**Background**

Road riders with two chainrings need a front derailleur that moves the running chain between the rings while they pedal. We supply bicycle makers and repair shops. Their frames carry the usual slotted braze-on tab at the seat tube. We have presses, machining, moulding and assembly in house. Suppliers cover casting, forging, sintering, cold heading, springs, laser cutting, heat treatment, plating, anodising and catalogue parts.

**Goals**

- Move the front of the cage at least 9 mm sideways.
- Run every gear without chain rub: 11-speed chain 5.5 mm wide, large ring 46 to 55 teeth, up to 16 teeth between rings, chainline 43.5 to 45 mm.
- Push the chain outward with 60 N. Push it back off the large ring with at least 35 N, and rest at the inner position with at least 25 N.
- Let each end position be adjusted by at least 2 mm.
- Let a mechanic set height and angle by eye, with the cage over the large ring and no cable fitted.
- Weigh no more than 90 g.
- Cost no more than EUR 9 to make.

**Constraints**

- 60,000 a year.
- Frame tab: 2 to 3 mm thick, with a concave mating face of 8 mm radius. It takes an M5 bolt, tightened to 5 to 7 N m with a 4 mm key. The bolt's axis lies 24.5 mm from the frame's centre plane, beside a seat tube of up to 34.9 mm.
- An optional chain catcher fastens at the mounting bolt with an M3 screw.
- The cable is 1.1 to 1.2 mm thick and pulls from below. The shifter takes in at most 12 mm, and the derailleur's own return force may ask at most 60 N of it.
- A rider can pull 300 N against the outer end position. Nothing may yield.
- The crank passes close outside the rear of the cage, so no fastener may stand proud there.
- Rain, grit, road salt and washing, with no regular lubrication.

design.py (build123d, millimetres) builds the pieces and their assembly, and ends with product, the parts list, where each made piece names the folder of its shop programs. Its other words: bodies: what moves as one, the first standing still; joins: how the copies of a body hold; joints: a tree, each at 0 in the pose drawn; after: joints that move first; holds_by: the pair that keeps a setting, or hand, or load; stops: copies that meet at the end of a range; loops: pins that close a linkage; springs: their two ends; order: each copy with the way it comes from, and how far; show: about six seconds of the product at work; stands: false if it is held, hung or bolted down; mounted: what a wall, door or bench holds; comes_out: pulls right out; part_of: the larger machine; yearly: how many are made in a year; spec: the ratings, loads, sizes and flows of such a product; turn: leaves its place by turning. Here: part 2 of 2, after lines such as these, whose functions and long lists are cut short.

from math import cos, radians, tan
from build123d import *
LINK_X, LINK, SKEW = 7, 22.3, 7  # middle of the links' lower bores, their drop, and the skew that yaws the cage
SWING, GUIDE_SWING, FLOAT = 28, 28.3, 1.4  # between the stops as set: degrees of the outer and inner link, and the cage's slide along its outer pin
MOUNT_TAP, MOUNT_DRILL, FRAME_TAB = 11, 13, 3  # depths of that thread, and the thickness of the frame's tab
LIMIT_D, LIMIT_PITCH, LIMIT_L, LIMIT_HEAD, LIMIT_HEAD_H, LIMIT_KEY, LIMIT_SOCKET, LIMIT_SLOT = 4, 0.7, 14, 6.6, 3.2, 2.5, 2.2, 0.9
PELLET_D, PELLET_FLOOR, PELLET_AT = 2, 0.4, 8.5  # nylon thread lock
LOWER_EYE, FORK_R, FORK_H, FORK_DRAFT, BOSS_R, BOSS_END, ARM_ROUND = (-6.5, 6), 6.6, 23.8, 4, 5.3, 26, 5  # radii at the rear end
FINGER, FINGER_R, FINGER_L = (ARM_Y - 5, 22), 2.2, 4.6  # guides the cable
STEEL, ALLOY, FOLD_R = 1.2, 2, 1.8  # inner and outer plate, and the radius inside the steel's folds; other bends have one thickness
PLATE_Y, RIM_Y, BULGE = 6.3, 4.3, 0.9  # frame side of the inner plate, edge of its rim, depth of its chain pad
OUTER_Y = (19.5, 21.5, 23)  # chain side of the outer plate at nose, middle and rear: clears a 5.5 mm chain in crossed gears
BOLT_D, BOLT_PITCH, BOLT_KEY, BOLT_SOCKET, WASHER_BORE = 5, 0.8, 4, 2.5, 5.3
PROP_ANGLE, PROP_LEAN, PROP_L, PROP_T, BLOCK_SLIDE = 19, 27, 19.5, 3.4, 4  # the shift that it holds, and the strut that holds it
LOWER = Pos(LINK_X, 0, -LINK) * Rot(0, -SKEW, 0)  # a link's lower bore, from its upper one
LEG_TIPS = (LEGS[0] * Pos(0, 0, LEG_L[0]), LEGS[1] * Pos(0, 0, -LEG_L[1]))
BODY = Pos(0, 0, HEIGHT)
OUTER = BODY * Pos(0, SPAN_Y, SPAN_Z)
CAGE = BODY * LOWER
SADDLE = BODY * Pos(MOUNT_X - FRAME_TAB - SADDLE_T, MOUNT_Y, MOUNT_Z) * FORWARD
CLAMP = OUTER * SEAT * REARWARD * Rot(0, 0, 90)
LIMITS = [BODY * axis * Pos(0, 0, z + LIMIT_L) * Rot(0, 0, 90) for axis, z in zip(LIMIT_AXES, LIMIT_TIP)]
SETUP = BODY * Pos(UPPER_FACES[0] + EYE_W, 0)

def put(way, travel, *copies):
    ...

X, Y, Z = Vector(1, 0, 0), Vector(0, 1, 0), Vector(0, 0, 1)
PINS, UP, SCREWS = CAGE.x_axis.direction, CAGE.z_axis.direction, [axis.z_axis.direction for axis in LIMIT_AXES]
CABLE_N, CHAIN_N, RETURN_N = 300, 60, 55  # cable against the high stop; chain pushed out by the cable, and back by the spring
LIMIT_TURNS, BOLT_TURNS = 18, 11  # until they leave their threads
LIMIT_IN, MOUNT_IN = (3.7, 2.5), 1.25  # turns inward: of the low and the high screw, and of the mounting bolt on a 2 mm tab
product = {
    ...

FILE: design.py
    "joints": [
        {"name": "block", "type": "slide", "on": "frame", "moves": "block", "at": SETUP.position, "axis": X,
         "range": [0, BLOCK_SLIDE], "after": {"shift": SWING}, "holds_by": ["Setup block-1", "Inner body pin-1"]},
        {"name": "shift", "type": "hinge", "on": "frame", "moves": "outer link", "at": OUTER.position + X * LINK_X, "axis": X,
         "range": [0, SWING]},  # as the limit screws are set; they allow -4 to 34 degrees, and cage and guide follow
        {"name": "cage", "type": "turn-slide", "on": "outer link", "moves": "cage", "at": (OUTER * LOWER).position, "axis": PINS,
         "range": {"slide": [0, FLOAT], "turn": [-SWING, 0]}},
        {"name": "guide", "type": "hinge", "on": "frame", "moves": "inner link", "at": BODY.position, "axis": X, "range": [0, GUIDE_SWING]},
        *[{"name": name, "type": "screw", "on": "frame", "moves": name, "at": LIMITS[k].position - SCREWS[k] * PELLET_AT, "axis": -SCREWS[k], "pitch": LIMIT_PITCH,
           "range": [-360 * LIMIT_TURNS, 360 * LIMIT_IN[k]], "comes_out": True, "after": {"shift": (SWING, 0)[k]}, "holds_by": [f"Lock pellet-{k + 1}", "Body-1"]}
          for k, name in enumerate(("low screw", "high screw"))],
        {"name": "cable bolt", "type": "screw", "on": "outer link", "moves": "cable bolt", "at": CLAMP.position, "axis": -X, "pitch": BOLT_PITCH,
         "range": [-360 * BOLT_TURNS, 0], "comes_out": True},  # on the bicycle's cable it is tight about half a turn sooner
        {"name": "mounting bolt", "type": "screw", "on": "frame", "moves": "mounting bolt", "at": SADDLE.position, "axis": X, "pitch": BOLT_PITCH,
         "range": [-360 * BOLT_TURNS, 360 * MOUNT_IN], "comes_out": True, "after": {"saddle.slide": MOUNT_IN * BOLT_PITCH}},
        {"name": "saddle", "type": "turn-slide", "on": "frame", "moves": "saddle", "at": SADDLE.position, "axis": X,
         "range": [0, FRAME_TAB]},  # it rides on the mounting bolt, which clamps it to the frame's tab
    ],
    "loops": [{"between": ["cage", "inner link"], "at": CAGE.position, "axis": PINS}],

    "stops": [{"joint": "shift", "at": 0, "between": ["Inner link-1", "Limit screw-1"]},
              {"joint": "shift", "at": SWING, "between": ["Inner link-1", "Limit screw-2"]},
              {"joint": "block", "at": 0, "between": ["Setup block-1", "Inner link-1"]},
              {"joint": "block", "at": BLOCK_SLIDE, "between": ["Setup block-1", "Body-1"]},
              {"joint": "cable bolt", "at": 0, "between": ["Cable bolt-1", "Cable washer-1"]}],
    "springs": [{"copy": "Spring-1", "from": ["inner link", (CAGE * LEG_TIPS[0]).position], "to": ["cage", (CAGE * LEG_TIPS[1]).position]}],
    "order": [
        {"group": "cage", "steps": [
            {"put": ["Inner plate-1"]}, put(X, 20, "Tail-1"), put(UP, 30, "Outer plate-1"),  # the tail is moulded in its place
            {"put": ["Rivet-1"], "path": [Y * 6, -UP * 30]}, put(-UP, 40, "Rivet-2", "Rivet-3"),  # a width gauge in the cage backs their heads
            put(Y, 10, "Tail screw-1")]},
        {"group": "inner link", "steps": [
            {"put": ["Inner link-1"]}, put(-X, 8, "Bush-1"), put(X, 15, "Bush-2"), put(-PINS, 8, "Bush-3"), put(PINS, 8, "Bush-4")]},
        {"group": "outer link", "steps": [{"put": ["Outer link-1"]}, put(-PINS, 8, "Bush-7"), put(PINS, 25, "Bush-8")]},
        {"group": "spring", "steps": [{"put": ["Spring-1"]}, put(-PINS, 12, "Spring sleeve-1"), put(PINS, 12, "Spring sleeve-2")]},
        *[{"group": f"limit screw {k}", "steps": [{"put": [f"Limit screw-{k}"]}, put(-X, 6, f"Lock pellet-{k}")]} for k in (1, 2)],
        {"group": "mounting bolt", "steps": [{"put": ["Mounting bolt-1"]}, put(X, 20, "Flat washer-1"), put(X, 20, "Saddle washer-1")]},
        {"put": ["Body-1"]}, put(-X, 25, "Bush-5"), put(X, 8, "Bush-6"),
        put(-Z, 20, "@inner link"), put(Y, 30, "Setup block-1"), put(X, 35, "Inner body pin-1"),
        put(Y, 40, "@outer link"), put(X, 40, "Outer body pin-1"),
        put(-UP - Y, 30, "@spring"), put(Y, 40, "@cage"),  # a slave pin holds the spring, and the cage winds it up as it comes
        put(PINS, 40, "Inner cage pin-1", "Outer cage pin-1"),
        put(SCREWS[0], 25, "@limit screw 1"), put(SCREWS[1], 25, "@limit screw 2"), put(X, 8, "Cable washer-1"), put(X, 15, "Cable bolt-1"),
        put(-X, 15, "@mounting bolt"),
    ],
    "show": [{"move": {"shift": SWING}, "seconds": 1.2}, {"move": {"block": BLOCK_SLIDE}, "seconds": 0.6},
             {"move": {"shift": PROP_ANGLE}, "seconds": 0.5}, {"move": {"shift": SWING}, "seconds": 0.2}, {"move": {"block": 0}, "seconds": 0.6},
             {"move": {"shift": 0}, "seconds": 1}, {"move": {"shift": SWING}, "seconds": 1.2}, {"move": {"shift": 0}, "seconds": 1}],
    "spec": {
        "grams": 107,
        "use": "bicycle, outdoor", "mates": [["Body-1", "M5"], ["Mounting bolt-1", "M3"]],
        "work": [{"drive": "shift", "by": "hand", "out": "guide", "travel": GUIDE_SWING, "newtons": CHAIN_N * LINK}],  # through shifter and cable
        "loads": [{"on": "Outer link-1", "newtons": CABLE_N, "way": -Z, "at": (OUTER * LOWER * Pos(BOSS_END - 2, FINGER[0] - FINGER_R, FINGER[1])).position},
                  {"on": "Inner plate-1", "newtons": CHAIN_N, "way": -Y, "at": (CAGE * Pos(27, PLATE_Y + STEEL + BULGE, -30)).position},
                  {"on": "Outer plate-1", "newtons": RETURN_N, "way": Y, "at": (CAGE * Pos(0, OUTER_Y[1], -4)).position}],
    },
    "stands": False, "mounted": ["Body-1"], "part_of": "bicycle",
}
